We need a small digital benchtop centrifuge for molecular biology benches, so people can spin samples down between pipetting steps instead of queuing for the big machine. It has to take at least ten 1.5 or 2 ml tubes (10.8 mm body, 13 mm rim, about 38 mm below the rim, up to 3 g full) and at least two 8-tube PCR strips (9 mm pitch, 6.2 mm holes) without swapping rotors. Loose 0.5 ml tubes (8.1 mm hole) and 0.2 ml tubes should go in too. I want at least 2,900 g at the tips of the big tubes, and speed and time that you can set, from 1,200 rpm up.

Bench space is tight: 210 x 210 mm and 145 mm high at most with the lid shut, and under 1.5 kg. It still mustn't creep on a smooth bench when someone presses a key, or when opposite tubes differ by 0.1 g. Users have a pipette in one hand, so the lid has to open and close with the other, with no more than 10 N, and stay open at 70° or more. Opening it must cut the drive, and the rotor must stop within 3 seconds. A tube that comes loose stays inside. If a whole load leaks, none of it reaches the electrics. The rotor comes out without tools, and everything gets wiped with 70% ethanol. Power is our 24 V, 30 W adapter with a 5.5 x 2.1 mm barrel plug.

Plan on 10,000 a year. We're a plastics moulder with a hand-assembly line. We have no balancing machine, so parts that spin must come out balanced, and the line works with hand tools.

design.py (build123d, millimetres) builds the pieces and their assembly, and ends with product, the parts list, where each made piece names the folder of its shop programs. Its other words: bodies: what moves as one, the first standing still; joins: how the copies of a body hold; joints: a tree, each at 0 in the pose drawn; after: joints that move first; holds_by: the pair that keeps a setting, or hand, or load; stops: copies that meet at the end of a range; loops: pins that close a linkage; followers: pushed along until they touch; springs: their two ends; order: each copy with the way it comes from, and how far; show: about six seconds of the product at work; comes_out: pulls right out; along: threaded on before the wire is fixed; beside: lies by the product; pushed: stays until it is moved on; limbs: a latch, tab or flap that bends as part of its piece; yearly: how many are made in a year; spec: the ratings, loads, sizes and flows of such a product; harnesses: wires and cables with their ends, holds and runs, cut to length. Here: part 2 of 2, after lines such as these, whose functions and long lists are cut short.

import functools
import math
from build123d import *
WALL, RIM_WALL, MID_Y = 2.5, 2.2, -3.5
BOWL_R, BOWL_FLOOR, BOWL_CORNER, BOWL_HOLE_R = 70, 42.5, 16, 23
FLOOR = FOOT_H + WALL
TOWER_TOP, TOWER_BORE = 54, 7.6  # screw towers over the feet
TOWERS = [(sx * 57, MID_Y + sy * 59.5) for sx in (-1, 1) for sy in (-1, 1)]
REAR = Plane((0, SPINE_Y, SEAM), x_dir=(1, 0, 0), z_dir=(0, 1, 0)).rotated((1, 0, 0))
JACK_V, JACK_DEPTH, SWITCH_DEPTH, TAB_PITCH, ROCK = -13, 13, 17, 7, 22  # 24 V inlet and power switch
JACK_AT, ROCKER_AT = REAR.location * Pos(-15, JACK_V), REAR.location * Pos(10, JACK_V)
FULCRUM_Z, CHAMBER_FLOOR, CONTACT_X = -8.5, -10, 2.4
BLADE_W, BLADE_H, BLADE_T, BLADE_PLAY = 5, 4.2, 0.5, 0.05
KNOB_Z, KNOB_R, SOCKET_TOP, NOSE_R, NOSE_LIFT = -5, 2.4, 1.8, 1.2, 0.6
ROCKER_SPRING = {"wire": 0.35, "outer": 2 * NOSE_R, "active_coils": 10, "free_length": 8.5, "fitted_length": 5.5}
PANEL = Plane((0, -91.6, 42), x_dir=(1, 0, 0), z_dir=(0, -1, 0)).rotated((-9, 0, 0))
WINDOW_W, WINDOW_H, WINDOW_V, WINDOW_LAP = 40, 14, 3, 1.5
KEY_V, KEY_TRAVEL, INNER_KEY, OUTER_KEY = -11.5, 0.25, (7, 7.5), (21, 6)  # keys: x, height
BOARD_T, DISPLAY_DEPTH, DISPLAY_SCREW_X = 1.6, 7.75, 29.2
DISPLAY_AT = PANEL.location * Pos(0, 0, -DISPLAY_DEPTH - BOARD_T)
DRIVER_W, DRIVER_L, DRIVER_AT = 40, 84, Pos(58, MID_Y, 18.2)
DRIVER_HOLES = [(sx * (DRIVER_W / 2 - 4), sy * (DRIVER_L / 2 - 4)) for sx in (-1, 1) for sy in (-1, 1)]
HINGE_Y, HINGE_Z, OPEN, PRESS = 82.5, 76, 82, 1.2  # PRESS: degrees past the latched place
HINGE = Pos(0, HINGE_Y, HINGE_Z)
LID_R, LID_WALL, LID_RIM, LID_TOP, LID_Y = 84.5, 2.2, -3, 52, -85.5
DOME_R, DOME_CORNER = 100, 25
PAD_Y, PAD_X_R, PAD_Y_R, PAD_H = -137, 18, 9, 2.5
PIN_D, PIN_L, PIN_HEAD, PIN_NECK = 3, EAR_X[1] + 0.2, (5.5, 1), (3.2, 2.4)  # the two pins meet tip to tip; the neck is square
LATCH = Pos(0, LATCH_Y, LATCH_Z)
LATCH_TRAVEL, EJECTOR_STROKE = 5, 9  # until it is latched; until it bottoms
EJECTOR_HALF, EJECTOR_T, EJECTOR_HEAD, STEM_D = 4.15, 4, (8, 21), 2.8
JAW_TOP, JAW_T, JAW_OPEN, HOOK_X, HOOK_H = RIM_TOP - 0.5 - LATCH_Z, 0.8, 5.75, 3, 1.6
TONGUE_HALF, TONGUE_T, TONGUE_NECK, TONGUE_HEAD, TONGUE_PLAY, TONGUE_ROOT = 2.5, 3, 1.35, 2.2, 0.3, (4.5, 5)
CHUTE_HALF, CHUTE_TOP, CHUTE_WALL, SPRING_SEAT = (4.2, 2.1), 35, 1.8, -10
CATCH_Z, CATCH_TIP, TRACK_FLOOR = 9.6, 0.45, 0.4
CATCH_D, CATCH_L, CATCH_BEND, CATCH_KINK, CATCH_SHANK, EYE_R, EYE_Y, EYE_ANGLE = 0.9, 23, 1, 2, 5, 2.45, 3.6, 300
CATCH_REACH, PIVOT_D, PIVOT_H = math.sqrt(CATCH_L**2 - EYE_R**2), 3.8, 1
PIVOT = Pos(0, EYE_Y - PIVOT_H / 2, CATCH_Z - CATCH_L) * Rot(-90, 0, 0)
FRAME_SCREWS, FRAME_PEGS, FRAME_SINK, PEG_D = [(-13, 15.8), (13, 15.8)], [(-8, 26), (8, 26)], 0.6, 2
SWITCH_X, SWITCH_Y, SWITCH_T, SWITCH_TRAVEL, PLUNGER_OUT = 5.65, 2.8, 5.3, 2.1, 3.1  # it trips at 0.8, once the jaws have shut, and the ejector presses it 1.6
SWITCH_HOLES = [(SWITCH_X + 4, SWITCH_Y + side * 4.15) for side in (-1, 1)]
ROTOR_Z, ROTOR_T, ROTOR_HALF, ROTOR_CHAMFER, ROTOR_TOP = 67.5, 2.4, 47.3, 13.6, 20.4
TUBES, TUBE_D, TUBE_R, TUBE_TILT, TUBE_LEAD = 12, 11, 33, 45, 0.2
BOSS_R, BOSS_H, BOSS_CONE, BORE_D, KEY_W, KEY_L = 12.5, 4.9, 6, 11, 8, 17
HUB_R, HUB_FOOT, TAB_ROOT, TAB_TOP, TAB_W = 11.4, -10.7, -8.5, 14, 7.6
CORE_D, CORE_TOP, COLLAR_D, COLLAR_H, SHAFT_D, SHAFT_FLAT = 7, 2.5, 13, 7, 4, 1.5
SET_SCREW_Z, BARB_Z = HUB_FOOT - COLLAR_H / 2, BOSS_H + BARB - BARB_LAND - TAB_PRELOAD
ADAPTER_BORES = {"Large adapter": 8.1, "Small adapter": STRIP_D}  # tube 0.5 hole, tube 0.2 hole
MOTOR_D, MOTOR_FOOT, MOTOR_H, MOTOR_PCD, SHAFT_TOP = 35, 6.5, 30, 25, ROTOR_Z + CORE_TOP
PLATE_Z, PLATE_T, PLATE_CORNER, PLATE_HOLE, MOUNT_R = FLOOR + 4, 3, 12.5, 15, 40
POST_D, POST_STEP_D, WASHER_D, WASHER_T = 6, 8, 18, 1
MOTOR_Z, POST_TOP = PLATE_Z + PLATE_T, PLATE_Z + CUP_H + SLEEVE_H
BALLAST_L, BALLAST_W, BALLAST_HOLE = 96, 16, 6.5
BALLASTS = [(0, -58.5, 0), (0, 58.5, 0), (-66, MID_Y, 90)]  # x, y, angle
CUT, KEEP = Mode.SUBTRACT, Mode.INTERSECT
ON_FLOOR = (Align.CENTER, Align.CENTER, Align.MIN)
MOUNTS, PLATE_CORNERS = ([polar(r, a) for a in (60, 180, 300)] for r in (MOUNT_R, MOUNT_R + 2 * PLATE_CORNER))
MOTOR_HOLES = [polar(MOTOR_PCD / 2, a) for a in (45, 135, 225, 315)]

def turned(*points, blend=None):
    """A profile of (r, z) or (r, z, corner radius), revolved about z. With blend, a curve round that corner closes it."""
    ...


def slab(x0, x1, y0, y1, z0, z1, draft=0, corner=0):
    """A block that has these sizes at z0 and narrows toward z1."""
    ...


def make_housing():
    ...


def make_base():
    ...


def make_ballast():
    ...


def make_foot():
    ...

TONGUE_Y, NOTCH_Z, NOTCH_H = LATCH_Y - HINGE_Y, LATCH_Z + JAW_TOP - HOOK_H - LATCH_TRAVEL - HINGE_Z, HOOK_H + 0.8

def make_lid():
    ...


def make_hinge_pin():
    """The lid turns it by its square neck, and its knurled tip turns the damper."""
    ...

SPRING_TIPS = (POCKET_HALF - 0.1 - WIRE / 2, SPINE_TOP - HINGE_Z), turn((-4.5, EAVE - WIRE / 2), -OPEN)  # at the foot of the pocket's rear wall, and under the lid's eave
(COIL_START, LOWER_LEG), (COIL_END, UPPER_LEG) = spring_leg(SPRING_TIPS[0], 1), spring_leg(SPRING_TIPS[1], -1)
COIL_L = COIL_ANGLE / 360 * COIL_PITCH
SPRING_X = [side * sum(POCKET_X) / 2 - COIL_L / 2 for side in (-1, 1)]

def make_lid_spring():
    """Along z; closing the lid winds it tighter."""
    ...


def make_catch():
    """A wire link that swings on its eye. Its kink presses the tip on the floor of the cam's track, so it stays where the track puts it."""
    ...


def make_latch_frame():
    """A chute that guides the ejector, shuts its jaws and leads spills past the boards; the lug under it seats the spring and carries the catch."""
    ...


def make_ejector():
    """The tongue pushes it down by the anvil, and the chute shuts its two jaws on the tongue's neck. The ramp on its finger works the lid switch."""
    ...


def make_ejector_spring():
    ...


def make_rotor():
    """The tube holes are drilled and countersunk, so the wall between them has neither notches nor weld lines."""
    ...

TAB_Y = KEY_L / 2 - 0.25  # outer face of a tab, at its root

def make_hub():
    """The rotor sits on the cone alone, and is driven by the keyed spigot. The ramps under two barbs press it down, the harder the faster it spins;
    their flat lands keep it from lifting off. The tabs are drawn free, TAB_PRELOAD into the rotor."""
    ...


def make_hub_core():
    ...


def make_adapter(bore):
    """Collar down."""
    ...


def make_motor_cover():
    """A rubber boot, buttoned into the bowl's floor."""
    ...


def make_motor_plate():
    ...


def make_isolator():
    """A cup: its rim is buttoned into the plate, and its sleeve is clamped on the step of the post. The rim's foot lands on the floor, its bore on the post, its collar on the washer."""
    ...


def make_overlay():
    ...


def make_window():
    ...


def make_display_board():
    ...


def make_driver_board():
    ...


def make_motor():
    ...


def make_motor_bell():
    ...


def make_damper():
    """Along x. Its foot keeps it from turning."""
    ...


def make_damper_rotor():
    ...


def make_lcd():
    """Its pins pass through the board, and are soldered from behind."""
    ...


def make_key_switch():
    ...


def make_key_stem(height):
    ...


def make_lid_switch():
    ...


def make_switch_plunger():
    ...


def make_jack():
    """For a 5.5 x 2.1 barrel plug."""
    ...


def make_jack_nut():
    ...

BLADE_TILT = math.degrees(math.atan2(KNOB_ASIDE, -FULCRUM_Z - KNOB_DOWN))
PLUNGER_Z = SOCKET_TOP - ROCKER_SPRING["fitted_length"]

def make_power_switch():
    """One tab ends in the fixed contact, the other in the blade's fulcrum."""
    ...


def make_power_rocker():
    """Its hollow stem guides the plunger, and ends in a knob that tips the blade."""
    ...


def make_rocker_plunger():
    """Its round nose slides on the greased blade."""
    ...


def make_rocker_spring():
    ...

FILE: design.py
def make_contact_blade():
    """A cradle whose legs straddle the rocker's knob. Two ears in slots of the case keep it on its fulcrum."""
    inside = KNOB_R + BLADE_PLAY
    with BuildPart() as blade:
        Box(2 * (inside + BLADE_T), BLADE_W, BLADE_H, align=ON_FLOOR)
        add(slab(-inside, inside, -BLADE_W, BLADE_W, BLADE_T, BLADE_H), mode=CUT)
        Box(1, BLADE_W + 2, BLADE_T, align=ON_FLOOR)
    return blade.part


def make_screw(d, length, head, high, point):
    """Pan head, with a cross recess."""
    with BuildPart() as screw:
        add(turned((0, -length), (d * 0.1 if point > 1 else d * 0.38, -length), (d / 2, point - length), (d / 2, 0), (head / 2, 0), (head / 2, high, high * 0.45), (0, high)))
        add([slab(-head / 4, head / 4, -0.3, 0.3, high / 2, high), slab(-0.3, 0.3, -head / 4, head / 4, high / 2, high)], mode=CUT)
    return screw.part


def make_set_screw():
    return turned((0, -5), (1.15, -5), (1.5, -4.64), (1.5, 0), (0.8, 0), (0.8, -2), (0, -2))


def make_washer(bore, d, t):
    return turned((bore / 2, 0), (d / 2, 0), (d / 2, t), (bore / 2, t))


UNDER = Rot(180, 0, 0)
LID_AT, ROTOR_AT = HINGE * Rot(-OPEN, 0, 0), Pos(0, 0, ROTOR_Z)
ROCKER_ON, BLADE_ON = ROCKER_AT * Rot(0, ROCK / 2, 0), ROCKER_AT * Pos(0, 0, FULCRUM_Z) * Rot(0, -BLADE_TILT, 0)
KEYS = {name: [DISPLAY_AT * Pos(side * x, KEY_V, BOARD_T) for side in (-1, 1)] for name, (x, _) in (("Inner", INNER_KEY), ("Outer", OUTER_KEY))}

if __name__ == "__main__":
    long_screw, motor_screw = make_screw(2.9, 9.5, 5.5, 2.4, 2.3), make_screw(3, 8, 5.6, 2.4, 0.4)
    small_screw, switch_screw = make_screw(2.2, 6.5, 4.2, 1.8, 1.8), make_screw(2.2, 9.5, 4.2, 1.8, 1.8)
    foot, isolator, washer, small_washer = make_foot(), make_isolator(), make_washer(3.2, WASHER_D, WASHER_T), make_washer(2.7, 6, 0.5)
    pin, spring, key_switch, ballast = make_hinge_pin(), make_lid_spring(), make_key_switch(), make_ballast()
    large_adapter, small_adapter = (make_adapter(bore) for bore in ADAPTER_BORES.values())
    assembly = Compound(children=[
        Location() * make_base(),  # Base-1
        Location() * make_housing(),  # Housing-1
        *[Pos(x, y) * foot for x, y in TOWERS],  # Foot
        *[Pos(x, y, TOWER_TOP - WALL) * UNDER * long_screw for x, y in TOWERS],  # Case screw
        *[Pos(x, y, FLOOR) * Rot(0, 0, angle) * ballast for x, y, angle in BALLASTS],  # Ballast
        *[Pos(x, y, FLOOR + BALLAST_W) * washer for x, y, _ in BALLASTS],  # Ballast washer
        *[Pos(x, y, FLOOR + BALLAST_W + WASHER_T) * long_screw for x, y, _ in BALLASTS],  # Ballast screw
        LID_AT * make_lid(),  # Lid-1
        *[LID_AT * Rot(0, 90 * side, 0) * Pos(0, 0, PIN_L) * pin for side in (-1, 1)],  # Hinge pin
        HINGE * make_damper(),  # Damper-1
        HINGE * make_damper_rotor(),  # Damper rotor-1
        *[HINGE * Plane.YZ.offset(x).location * Rot(0, 0, COIL_START) * spring for x in SPRING_X],  # Lid spring
        LATCH * make_latch_frame(),  # Latch frame-1
        LATCH * Pos(0, EYE_Y, CATCH_Z - CATCH_L) * Rot(0, -math.degrees(math.asin(EYE_R / CATCH_L)), 0) * make_catch(),  # Catch-1
        LATCH * PIVOT * Pos(0, 0, PIVOT_H) * small_washer,  # Catch washer-1
        LATCH * PIVOT * Pos(0, 0, PIVOT_H + 0.5) * small_screw,  # Catch screw-1
        LATCH * make_ejector(),  # Ejector-1
        LATCH * Pos(0, 0, SPRING_SEAT) * make_ejector_spring(),  # Ejector spring-1
        LATCH * make_lid_switch(),  # Lid switch-1
        LATCH * Pos(0, 0, -SWITCH_T / 2) * Rot(0, 90, 0) * make_switch_plunger(),  # Lid switch plunger-1
        *[LATCH * Pos(x, y, -SWITCH_T) * UNDER * switch_screw for x, y in SWITCH_HOLES],  # Switch screw
        *[LATCH * Pos(x, y, FRAME_SINK) * UNDER * small_screw for x, y in FRAME_SCREWS],  # Latch screw
        ROTOR_AT * make_rotor(),  # Rotor-1
        ROTOR_AT * make_hub(),  # Hub-1
        ROTOR_AT * make_hub_core(),  # Hub core-1
        ROTOR_AT * Pos(SHAFT_FLAT + 5, 0, SET_SCREW_Z) * Rot(0, 90, 0) * make_set_screw(),  # Set screw-1
        Pos(0, 0, BOWL_FLOOR) * make_motor_cover(),  # Motor cover-1
        Pos(0, 0, MOTOR_Z) * make_motor(),  # Motor-1
        Pos(0, 0, MOTOR_Z) * make_motor_bell(),  # Motor bell-1
        Pos(0, 0, PLATE_Z) * make_motor_plate(),  # Motor plate-1
        *[Pos(x, y, PLATE_Z) * UNDER * motor_screw for x, y in MOTOR_HOLES],  # Motor screw
        *[Pos(x, y, PLATE_Z) * isolator for x, y in MOUNTS],  # Isolator
        *[Pos(x, y, POST_TOP) * washer for x, y in MOUNTS],  # Washer
        *[Pos(x, y, POST_TOP + WASHER_T) * long_screw for x, y in MOUNTS],  # Mount screw
        DRIVER_AT * make_driver_board(),  # Driver board-1
        *[DRIVER_AT * Pos(x, y, BOARD_T) * long_screw for x, y in DRIVER_HOLES],  # Board screw
        DISPLAY_AT * make_display_board(),  # Display board-1
        *[DISPLAY_AT * Pos(side * DISPLAY_SCREW_X, KEY_V) * UNDER * small_washer for side in (-1, 1)],  # Display washer
        *[DISPLAY_AT * Pos(side * DISPLAY_SCREW_X, KEY_V, -0.5) * UNDER * small_screw for side in (-1, 1)],  # Display screw
        DISPLAY_AT * Pos(0, WINDOW_V, BOARD_T) * make_lcd(),  # LCD-1
        *[at * key_switch for at in KEYS["Inner"]],  # Inner key switch
        *[at * make_key_stem(INNER_KEY[1]) for at in KEYS["Inner"]],  # Inner key
        *[at * key_switch for at in KEYS["Outer"]],  # Outer key switch
        *[at * make_key_stem(OUTER_KEY[1]) for at in KEYS["Outer"]],  # Outer key
        PANEL.location * make_overlay(),  # Overlay-1
        PANEL.location * make_window(),  # Window-1
        JACK_AT * make_jack(),  # DC jack-1
        JACK_AT * Pos(0, 0, -WALL - 4) * make_jack_nut(),  # Jack nut-1
        ROCKER_AT * make_power_switch(),  # Power switch-1
        ROCKER_ON * make_power_rocker(),  # Power rocker-1
        ROCKER_ON * make_rocker_plunger(),  # Rocker plunger-1
        ROCKER_ON * Pos(0, 0, PLUNGER_Z) * make_rocker_spring(),  # Rocker spring-1
        BLADE_ON * make_contact_blade(),  # Contact blade-1
        *[Pos(42, 115) * place * large_adapter for place in GridLocations(15, 15, TUBES // 2, 2)],  # Large adapter
        *[Pos(42, 145) * place * small_adapter for place in GridLocations(15, 15, TUBES // 2, 2)],  # Small adapter
    ])


def made(name, material, finish, **more):
    return {name: {"folder": name.lower().replace(" ", "_"), "material": material, "finish": finish, **more}}


def bought(what, *names, **more):
    return {name: {"bought": what, **more} for name in names}


def copies(name, count):
    return [f"{name}-{k + 1}" for k in range(count)]


def spot(place, x=0, y=0, z=0):
    return list((place * Pos(x, y, z)).position)


def put(what, way, travel):
    return {"put": [what] if isinstance(what, str) else what, "from": list(way), "travel": travel}


UP, DOWN, FRONT, BACK = (0, 0, 1), (0, 0, -1), tuple(PANEL.z_dir), tuple(REAR.z_dir)
BEHIND = tuple(-PANEL.z_dir)
KEY_NAMES = {"menu": "Outer key-1", "up": "Inner key-1", "down": "Inner key-2", "start": "Outer key-2"}
KEY_PLACES = dict(zip(KEY_NAMES, (KEYS["Outer"][0], *KEYS["Inner"], KEYS["Outer"][1])))
KEY_SWITCHES = {key: copy.replace("key", "key switch") for key, copy in KEY_NAMES.items()}
AJAR, PRESSED, PINCH = 2 - OPEN, -OPEN - PRESS, 5.3
LATCHED = -OPEN + math.degrees((TONGUE_PLAY + 0.05) / TONGUE_Y)  # the tongue lies on the anvil, and the catch in the heart's notch
JAW_SHUT, CATCH_SWING = 5, 6.5
ADAPTERS = [copy for name in ADAPTER_BORES for copy in copies(name, TUBES)]
INWARD = tuple(-REAR.z_dir)
PAD_AT = spot(LID_AT, 0, PAD_Y, LID_TOP - DOME_R + math.sqrt((DOME_R + PAD_H) ** 2 - (PAD_Y - LID_Y) ** 2))
LID_SPRINGS = ["Ejector spring-1", *copies("Lid spring", 2)]
ROCKER_SWITCH = "rocker switch 19 x 13, 30 V 6 A, 5 N, with compression spring {wire} x {outer}, free length {free_length}, {active_coils} coils, 1.8 N/mm".format(**ROCKER_SPRING)


def socket(ref, board="Driver board-1"):
    return {"board": board, "ref": ref}


def ease(*angles, steps=8):
    return [{"move": {"lid": a + (b - a) * (k + 1) / steps}, "seconds": 0.05, "steady": True} for a, b in zip(angles, angles[1:]) for k in range(steps)]


product = {
    "name": "Digital mini centrifuge",
    "yearly": 10000,
    "pieces": {
        **made("Housing", "ABS V0", "white plastic"),
        **made("Base", "ABS V0", "#3a4145 plastic"),
        **made("Foot", "rubber NR", "black rubber"),
        **made("Ballast", "mild steel S235", "zinc steel"),
        **made("Lid", "PC", "#14222b clear"),
        **made("Hinge pin", "stainless steel 304", "stainless steel"),
        **made("Lid spring", "stainless spring steel 301", "stainless steel", flexible=True),
        **made("Latch frame", "PA6-GF30", "black plastic"),
        **made("Catch", "stainless spring steel 301", "stainless steel", flexible=True),
        **made("Ejector", "acetal (POM)", "grey plastic"),
        **made("Ejector spring", "spring steel", "steel"),
        **made("Rotor", "PA6-GF30", "black plastic"),
        **made("Hub", "acetal (POM)", "black plastic"),
        **made("Hub core", "brass C360", "brass", threads=[{"male": False, "d": 3, "pitch": 0.5, "from": [COLLAR_D / 2, 0, SET_SCREW_Z], "to": [SHAFT_D / 2, 0, SET_SCREW_Z]}]),
        **made("Large adapter", "PP", "white plastic"),
        **made("Small adapter", "PP", "white plastic"),
        **made("Motor cover", "rubber EPDM", "black rubber"),
        **made("Motor plate", "steel DC01", "zinc steel"),
        **made("Isolator", "silicone", "black rubber"),
        **made("Overlay", "PET", "#323c46 plastic", flexible=True),
        **made("Window", "PC", "clear"),
        **made("Display board", "FR4", "green"),
        **made("Driver board", "FR4", "green"),
        **bought("brushless outer-rotor motor 24 V 25 W 8000 rpm, 35 mm", "Motor", finish="black paint", material="aluminium", grams=55,
                 threads=[{"male": False, "d": 3, "pitch": 0.5, "from": [x, y, 0], "to": [x, y, MOTOR_FOOT - 1]} for x, y in MOTOR_HOLES]),
        **bought("brushless outer-rotor motor 24 V 25 W 8000 rpm, 35 mm", "Motor bell", finish="steel", material="steel", grams=40),
        **bought("barrel rotary damper 7 x 16 with hollow rotor, 2 N cm at 20 rpm", "Damper", "Damper rotor", finish="black plastic", material="acetal (POM)"),
        **bought("pinned segment LCD 43 x 17 with white LED backlight 5 V 0.1 W", "LCD", finish="black plastic", material="glass", grams=6),
        **bought("tactile switch 6 x 6 x 7.5, 1.6 N", "Inner key switch", "Inner key", finish="black plastic", material="PA6"),
        **bought("tactile switch 6 x 6 x 6, 1.6 N", "Outer key switch", "Outer key", finish="black plastic", material="PA6"),
        **bought("sealed long-stroke microswitch 13.3 x 5.3, IP67, 30 V 0.1 A, 0.75 N", "Lid switch", "Lid switch plunger", finish="black plastic", material="PA6"),
        **bought("JACK 5.5x2.1", "DC jack"),
        **bought("ISO4035 M8x1", "Jack nut"),
        **bought(ROCKER_SWITCH, "Power switch", "Power rocker", finish="black plastic", material="PA6"),
        **bought(ROCKER_SWITCH, "Rocker plunger", finish="white plastic", material="acetal (POM)"),
        **bought(ROCKER_SWITCH, "Rocker spring", finish="steel", material="spring steel"),
        **bought(ROCKER_SWITCH, "Contact blade", finish="silver", material="brass C260"),
        **bought("TAPPING 2.9x9.5", "Case screw", "Mount screw", "Board screw", "Ballast screw"),
        **bought("TAPPING 2.2x6.5", "Catch screw", "Latch screw", "Display screw"),
        **bought("TAPPING 2.2x9.5", "Switch screw"),
        **bought("ISO7045 M3x8", "Motor screw"),
        **bought("ISO4026 M3x5", "Set screw"),
        **bought("ISO7089 M2.5", "Display washer", "Catch washer"),
        **bought("penny washer 3.2 x 18 x 1", "Washer", "Ballast washer", finish="zinc steel", material="steel", grams=1.9),
    },
    "bodies": {
        "frame": ["Base-1", "Housing-1"],
        "lid": ["Lid-1", *copies("Hinge pin", 2), "Damper rotor-1"],
        "spindle": ["Motor bell-1", "Hub core-1", "Set screw-1", "Hub-1"],
        "rotor": ["Rotor-1"],
        "ejector": ["Ejector-1"],
        "catch": ["Catch-1"],
        "plunger": ["Lid switch plunger-1"],
        "rocker": ["Power rocker-1", "Rocker spring-1"],
        "rocker plunger": ["Rocker plunger-1"],
        "blade": ["Contact blade-1"],
        **{f"{key} key": [copy] for key, copy in KEY_NAMES.items()},
    },
    "joins": [
        *[[foot, "Base-1", "press"] for foot in copies("Foot", 4)],
        *[[pin, "Damper rotor-1", "press"] for pin in copies("Hinge pin", 2)],
        *[[isolator, "Motor plate-1", "snap"] for isolator in copies("Isolator", 3)],
        *[[part, "Display board-1", "solder"] for part in ("LCD-1", *KEY_SWITCHES.values())],
        ["Hub-1", "Hub core-1", "overmould"],
        ["Motor cover-1", "Housing-1", "snap"],
        ["Power switch-1", "Housing-1", "snap"],
        ["Overlay-1", "Housing-1", "glue"],
        ["Window-1", "Overlay-1", "glue"],
    ],
    "joints": [
        # The jaws hold the lid at LATCHED only; from anywhere else the springs swing it open
        {"name": "lid", "type": "hinge", "on": "frame", "moves": "lid", "at": spot(HINGE), "axis": [-1, 0, 0], "range": [PRESSED, 0], "holds_by": ["Ejector-1", "Lid-1"]},
        {"name": "spin", "type": "hinge", "on": "frame", "moves": "spindle", "at": [0, 0, MOTOR_Z + MOTOR_FOOT / 2], "axis": UP},
        # The barbs hold the rotor on its seat, and the hand only once it is above them; it goes on without a pinch
        {"name": "rotor lift", "type": "slide", "on": "spindle", "moves": "rotor", "at": spot(ROTOR_AT), "axis": UP, "range": [0, 20], "comes_out": True,
         "after": {"front tab": PINCH, "rear tab": PINCH}, "holds_by": "hand"},
        {"name": "ejector", "type": "slide", "on": "frame", "moves": "ejector", "at": spot(LATCH), "axis": DOWN, "range": [0, EJECTOR_STROKE]},
        {"name": "catch", "type": "hinge", "on": "frame", "moves": "catch", "at": spot(LATCH * PIVOT, z=PIVOT_H / 2), "axis": [0, 1, 0], "range": [-CATCH_SWING, CATCH_SWING]},
        {"name": "lid switch", "type": "slide", "on": "frame", "moves": "plunger", "at": spot(LATCH, SWITCH_X, 0, -SWITCH_T / 2), "axis": [1, 0, 0], "range": [0, SWITCH_TRAVEL]},
        {"name": "power", "type": "hinge", "on": "frame", "moves": "rocker", "at": spot(ROCKER_AT), "axis": list(REAR.y_dir), "range": [-ROCK, 0], "holds_by": ["Rocker plunger-1", "Contact blade-1"]},
        {"name": "rocker plunger", "type": "slide", "on": "rocker", "moves": "rocker plunger", "at": spot(ROCKER_ON, z=PLUNGER_Z), "axis": list(Plane(ROCKER_ON).z_dir), "range": [0, NOSE_LIFT]},
        {"name": "blade", "type": "hinge", "on": "frame", "moves": "blade", "at": spot(BLADE_ON), "axis": list(REAR.y_dir), "range": [0, 2 * BLADE_TILT]},
        *[{"name": f"{key} key", "type": "slide", "on": "frame", "moves": f"{key} key", "at": spot(at, z=3), "axis": BEHIND, "range": [0, KEY_TRAVEL]} for key, at in KEY_PLACES.items()],
    ],
    "limbs": [{"name": name, "of": "Hub-1", "box": [[-TAB_W / 2 - 0.1, min(side * 5.8, side * 10), TAB_ROOT + 0.5], [TAB_W / 2 + 0.1, max(side * 5.8, side * 10), TAB_TOP + 1]],
               "at": spot(ROTOR_AT, 0, side * (TAB_Y - 1), TAB_ROOT + 0.5), "axis": [side, 0, 0], "range": [0, PINCH]} for name, side in (("front tab", -1), ("rear tab", 1))]
    + [{"name": name, "of": "Ejector-1", "box": [[min(side * 2.4, side * 6), -EJECTOR_T, EJECTOR_HEAD[1] + 0.3], [max(side * 2.4, side * 6), EJECTOR_T, JAW_TOP + 1]],
        "at": spot(LATCH, side * (EJECTOR_HALF - JAW_T / 2), 0, EJECTOR_HEAD[1] + 0.3), "axis": [0, -side, 0], "range": [0, JAW_SHUT]} for name, side in (("left jaw", -1), ("right jaw", 1))],
    "stops": [
        {"joint": "lid", "at": 0, "between": ["Lid-1", "Housing-1"]},
        {"joint": "lid", "at": PRESSED, "between": ["Lid-1", "Housing-1"]},
        {"joint": "ejector", "at": 0, "between": ["Ejector-1", "Catch-1"]},
        {"joint": "ejector", "at": EJECTOR_STROKE, "between": ["Ejector-1", "Latch frame-1"]},
        {"joint": "rotor lift", "at": 0, "between": ["Rotor-1", "Hub-1"]},
        *[{"joint": "power", "at": end, "between": ["Power rocker-1", "Power switch-1"]} for end in (-ROCK, 0)],
    ],
    "loops": [{"between": ["blade", "rocker"], "type": "slot", "at": spot(ROCKER_ON, z=KNOB_Z), "axis": list(REAR.y_dir), "along": list(Plane(BLADE_ON).z_dir)}],
    "followers": [
        {"joint": "ejector", "between": ["Ejector-1", "Lid-1"], "toward": -1},
        {"joint": "lid switch", "between": ["Lid switch plunger-1", "Ejector-1"], "toward": -1},
        {"joint": "catch", "between": ["Catch-1", "Ejector-1"], "pushed": True},
        {"joint": "rocker plunger", "between": ["Rocker plunger-1", "Contact blade-1"], "toward": -1},
        *[{"joint": jaw, "between": [jaw, "Latch frame-1"], "toward": -1} for jaw in ("left jaw", "right jaw")],
    ],
    "beside": ADAPTERS,
    "springs": [
        {"copy": "Ejector spring-1", "from": ["frame", spot(LATCH, z=SPRING_SEAT)], "to": ["ejector", spot(LATCH, z=EJECTOR_HEAD[0])]},
        {"copy": "Rocker spring-1", "from": ["rocker", spot(ROCKER_ON, z=SOCKET_TOP)], "to": ["rocker plunger", spot(ROCKER_ON, z=PLUNGER_Z)]},
        *[{"copy": copy, "from": ["frame", spot(HINGE, x, *SPRING_TIPS[0])], "to": ["lid", spot(HINGE, x + COIL_L, *SPRING_TIPS[1])]} for copy, x in zip(copies("Lid spring", 2), SPRING_X)],
    ],
    "order": [
        {"put": ["Base-1"]}, *[put(copies(name, 3), UP, 45) for name in ("Ballast", "Ballast washer", "Ballast screw")],
        {"group": "hub", "steps": [{"put": ["Hub core-1"]}, put("Hub-1", UP, 20)]},
        {"group": "drive", "steps": [
            {"put": ["Motor plate-1"]}, put(copies("Isolator", 3), UP, 15), put(["Motor-1", "Motor bell-1"], UP, 15), put(copies("Motor screw", 4), DOWN, 12),
            put("@hub", UP, 25), put("Set screw-1", (1, 0, 0), 10)]},
        put("@drive", UP, 60), put(copies("Washer", 3), UP, 40), put(copies("Mount screw", 3), UP, 40),
        put("Driver board-1", UP, 50), put(copies("Board screw", 4), UP, 45),
        {"group": "display", "steps": [
            {"put": ["Display board-1"]}, put("LCD-1", FRONT, 10), *[put([KEY_SWITCHES[key], copy], FRONT, 10) for key, copy in KEY_NAMES.items()]]},
        {"group": "latch", "steps": [
            {"put": ["Latch frame-1"]}, put("Ejector spring-1", UP, 50), put("Ejector-1", UP, 45),
            {"put": ["Catch-1"], "path": [[0, 2.2, 0], [0, 0, -30]]}, put("Catch washer-1", (0, 1, 0), 10), put("Catch screw-1", (0, 1, 0), 12),
            put(["Lid switch-1", "Lid switch plunger-1"], (1, 0, 0), 20), put(copies("Switch screw", 2), DOWN, 15)]},
        {"group": "top", "steps": [
            {"put": ["Housing-1"]}, put("Motor cover-1", UP, 45),
            {"put": ["@display"], "path": [[8 * v for v in BEHIND], [0, 0, -45]]},
            *[{"put": copies(name, 2), "path": [[8 * v for v in BEHIND], [0, 0, -20]]} for name in ("Display washer", "Display screw")],
            put("@latch", DOWN, 62), put(copies("Latch screw", 2), DOWN, 28),
            put(["Damper-1", "Damper rotor-1"], DOWN, 65),
            put(copies("Lid spring", 2), UP, 20), put("Lid-1", UP, 30), put("Hinge pin-1", (-1, 0, 0), 35), put("Hinge pin-2", (1, 0, 0), 35),
            put("DC jack-1", BACK, 20), {"put": ["Jack nut-1"], "path": [[-13 * v for v in BACK], [0, 0, -25]]},
            put(["Power switch-1", "Power rocker-1", "Rocker plunger-1", "Rocker spring-1", "Contact blade-1"], BACK, 25)]},
        put("@top", UP, 70), put(copies("Case screw", 4), DOWN, 55), put(copies("Foot", 4), DOWN, 12),
        {"group": "film", "steps": [{"put": ["Overlay-1"]}, put("Window-1", BEHIND, 10)]},
        put("@film", FRONT, 15),
        put("Rotor-1", UP, 25), put(ADAPTERS, UP, 20),
    ],
    "harnesses": [
        {"name": "Power", "after": "Power switch-1",
         "ends": {"jack": {"on": "DC jack-1", "by": "solder", "at": spot(JACK_AT, z=-JACK_DEPTH), "out": INWARD, "row": [1, 0, 0], "pitch": 4},
                  "switch": {"on": "Power switch-1", "by": "spade 4.8", "at": spot(ROCKER_AT, z=-SWITCH_DEPTH), "out": INWARD, "row": [1, 0, 0], "pitch": TAB_PITCH},
                  "board": socket("J1")},
         "holds": {"tape": {"by": "tape", "on": "Housing-1", "at": [28, 42, 38.8], "along": [1, 0, 0]}},
         "runs": [["jack", 65, "tape", 135, "board"], ["switch", 42, "tape"]],
         "wires": [["DC", "jack.1", "switch.1", "AWG22 red", 1], ["VIN", "switch.2", "board.1", "AWG22 red", 1], ["GND", "jack.2", "board.2", "AWG22 black", 1]]},
        {"name": "Motor", "after": "Board screw-4",
         "ends": {"motor": {"on": "Motor-1", "by": "lead", "at": [MOTOR_D / 2, 0, MOTOR_Z + MOTOR_FOOT / 2], "out": [1, 0, 0], "row": [0, 1, 0], "pitch": 1.6}, "board": socket("J2")},
         "runs": [["motor", 45, "board"]],
         "wires": [[phase, f"motor.{k}", f"board.{k}", f"AWG24 {colour} silicone", 1] for k, (phase, colour) in enumerate(zip("UVW", ("yellow", "green", "blue")), 1)]},
        {"name": "Display", "after": "Display screw-2",
         "ends": {"display": socket("J1", "Display board-1"), "board": socket("J3")},
         "runs": [["display", 150, [35, -64, 33], [62, -50, 36], "board"]],
         "wires": [[net, f"display.{k}", f"board.{k}", f"AWG28 {colour}", 0.03]
                   for k, (net, colour) in enumerate(zip(("+5V", "GND", "KEYS", "CS", "WR", "DATA"), ("red", "black", "white", "yellow", "green", "blue")), 1)]},
        {"name": "Lid switch", "after": "Switch screw-2",
         "ends": {"switch": {"on": "Lid switch-1", "by": "solder", "at": spot(LATCH, SWITCH_X + 10, SWITCH_Y + 2.5, -SWITCH_T / 2), "out": [1, 0, 0], "row": [0, 1, 0], "pitch": 5},
                  "board": socket("J4")},
         "holds": {"tape": {"by": "tape", "on": "Housing-1", "at": [28, -43, 39.2], "along": [0, 1, 0], "after": "Latch screw-2"}},
         "runs": [["switch", 45, "tape", 130, "board"]],
         "wires": [["LID", "switch.1", "board.1", "AWG26 white", 0.01], ["GND", "switch.2", "board.2", "AWG26 black", 0.01]]},
    ],

    "spec": {
        "size": [177, None, None], "grams": 1280, "volts": 24, "watts": 25, "rpm": 7000, "rcf": 3286, "meets": ["water", "ethanol"], "range_c": [5, 40],
        "mates": [["Rotor-1", name] for name in ("tube 1.5 hole", "tube 2 hole", "tube 0.2 hole", "pitch 9")] + [["Large adapter-1", "tube 0.5 hole"], ["Small adapter-1", "tube 0.2 hole"]],
        "loads": [{"joint": "spin", "newton_metres": 0.3}],  # when it brakes
        "acts": [
            {"act": "switch on", "joint": "power", "from": -ROCK, "to": 0, "grip": "Power rocker-1", "at": spot(ROCKER_ON, 5.5, 0, 3.6), "hold": "Housing-1",
             "by": ["Rocker spring-1", ["Rocker plunger-1", "Contact blade-1"]], "curve": [[-ROCK, 5.2], [-ROCK / 2, 0.8], [-ROCK / 4, -1.1], [0, -2.6]], "source": "worked"},
            {"act": "press the rotor on", "joint": "rotor lift", "from": 20, "to": 0, "grip": "Rotor-1", "at": spot(ROTOR_AT, BOSS_R + 6), "hold": "Base-1",
             "by": [["Hub-1", "Rotor-1"]], "curve": [[20, -0.3], [4.5, -0.3], [2.4, 17.5], [2.2, 5], [0.3, 5], [0, 0]], "source": "worked"},
            {"act": "tube from hole", "mate": "tube 1.5", "by": ["its weight"], "curve": [[0, 0.05], [38, 0.03]], "source": "worked"},
            {"act": "swing the lid shut and latch it", "joint": "lid", "from": 0, "to": PRESSED, "grip": "Lid-1", "at": PAD_AT, "hold": "Base-1",
             "by": [*LID_SPRINGS, "Damper-1"], "curve": [[0, 0.3], [-80.1, 0.4], [-80.3, 3.4], [LATCHED, 6.2], [PRESSED, 7.4]], "source": "worked"},
            {"act": "key press", "joint": "start key", "from": 0, "to": KEY_TRAVEL, "grip": KEY_NAMES["start"], "at": spot(KEY_PLACES["start"], z=OUTER_KEY[1]), "hold": "Base-1",
             "by": ["the switch's own snap dome", "Overlay-1"], "curve": [[0, 1], [0.15, 3.4], [0.22, 3.2], [KEY_TRAVEL, 4.4]], "source": "worked"},
            {"act": "press the lid to free it", "joint": "lid", "from": LATCHED, "to": PRESSED, "grip": "Lid-1", "at": PAD_AT, "hold": "Base-1",
             "by": LID_SPRINGS, "curve": [[LATCHED, 6], [PRESSED, 7.4]], "source": "worked"},
            {"act": "pinch the rotor's tabs", "joint": "front tab", "from": 0, "to": PINCH, "grip": "Hub-1", "at": spot(ROTOR_AT, 0, -TAB_Y, TAB_TOP - 2), "hold": "Base-1",
             "by": ["front tab"], "curve": [[0, 0], [PINCH, 10]], "source": "worked"},
            {"act": "lift the rotor off", "joint": "rotor lift", "from": 0, "to": 20, "grip": "Rotor-1", "at": spot(ROTOR_AT, ROTOR_HALF, 0, ROTOR_TOP - 1), "hold": "Base-1",
             "by": ["its weight"], "curve": [[0, 0.35], [20, 0.35]], "source": "worked"},
        ],
    },
    "show": [
        {"light": True, "seconds": 0.2}, {"move": {"lid": AJAR}, "seconds": 1}, *ease(AJAR, PRESSED, LATCHED),
        {"move": {"start key": KEY_TRAVEL}, "seconds": 0.1}, {"move": {"start key": 0}, "seconds": 0.2},
        {"move": {"spin": 2160}, "seconds": 2.5},
        *ease(LATCHED, PRESSED, AJAR), {"move": {"lid": 0}, "seconds": 1.2},
    ],
}
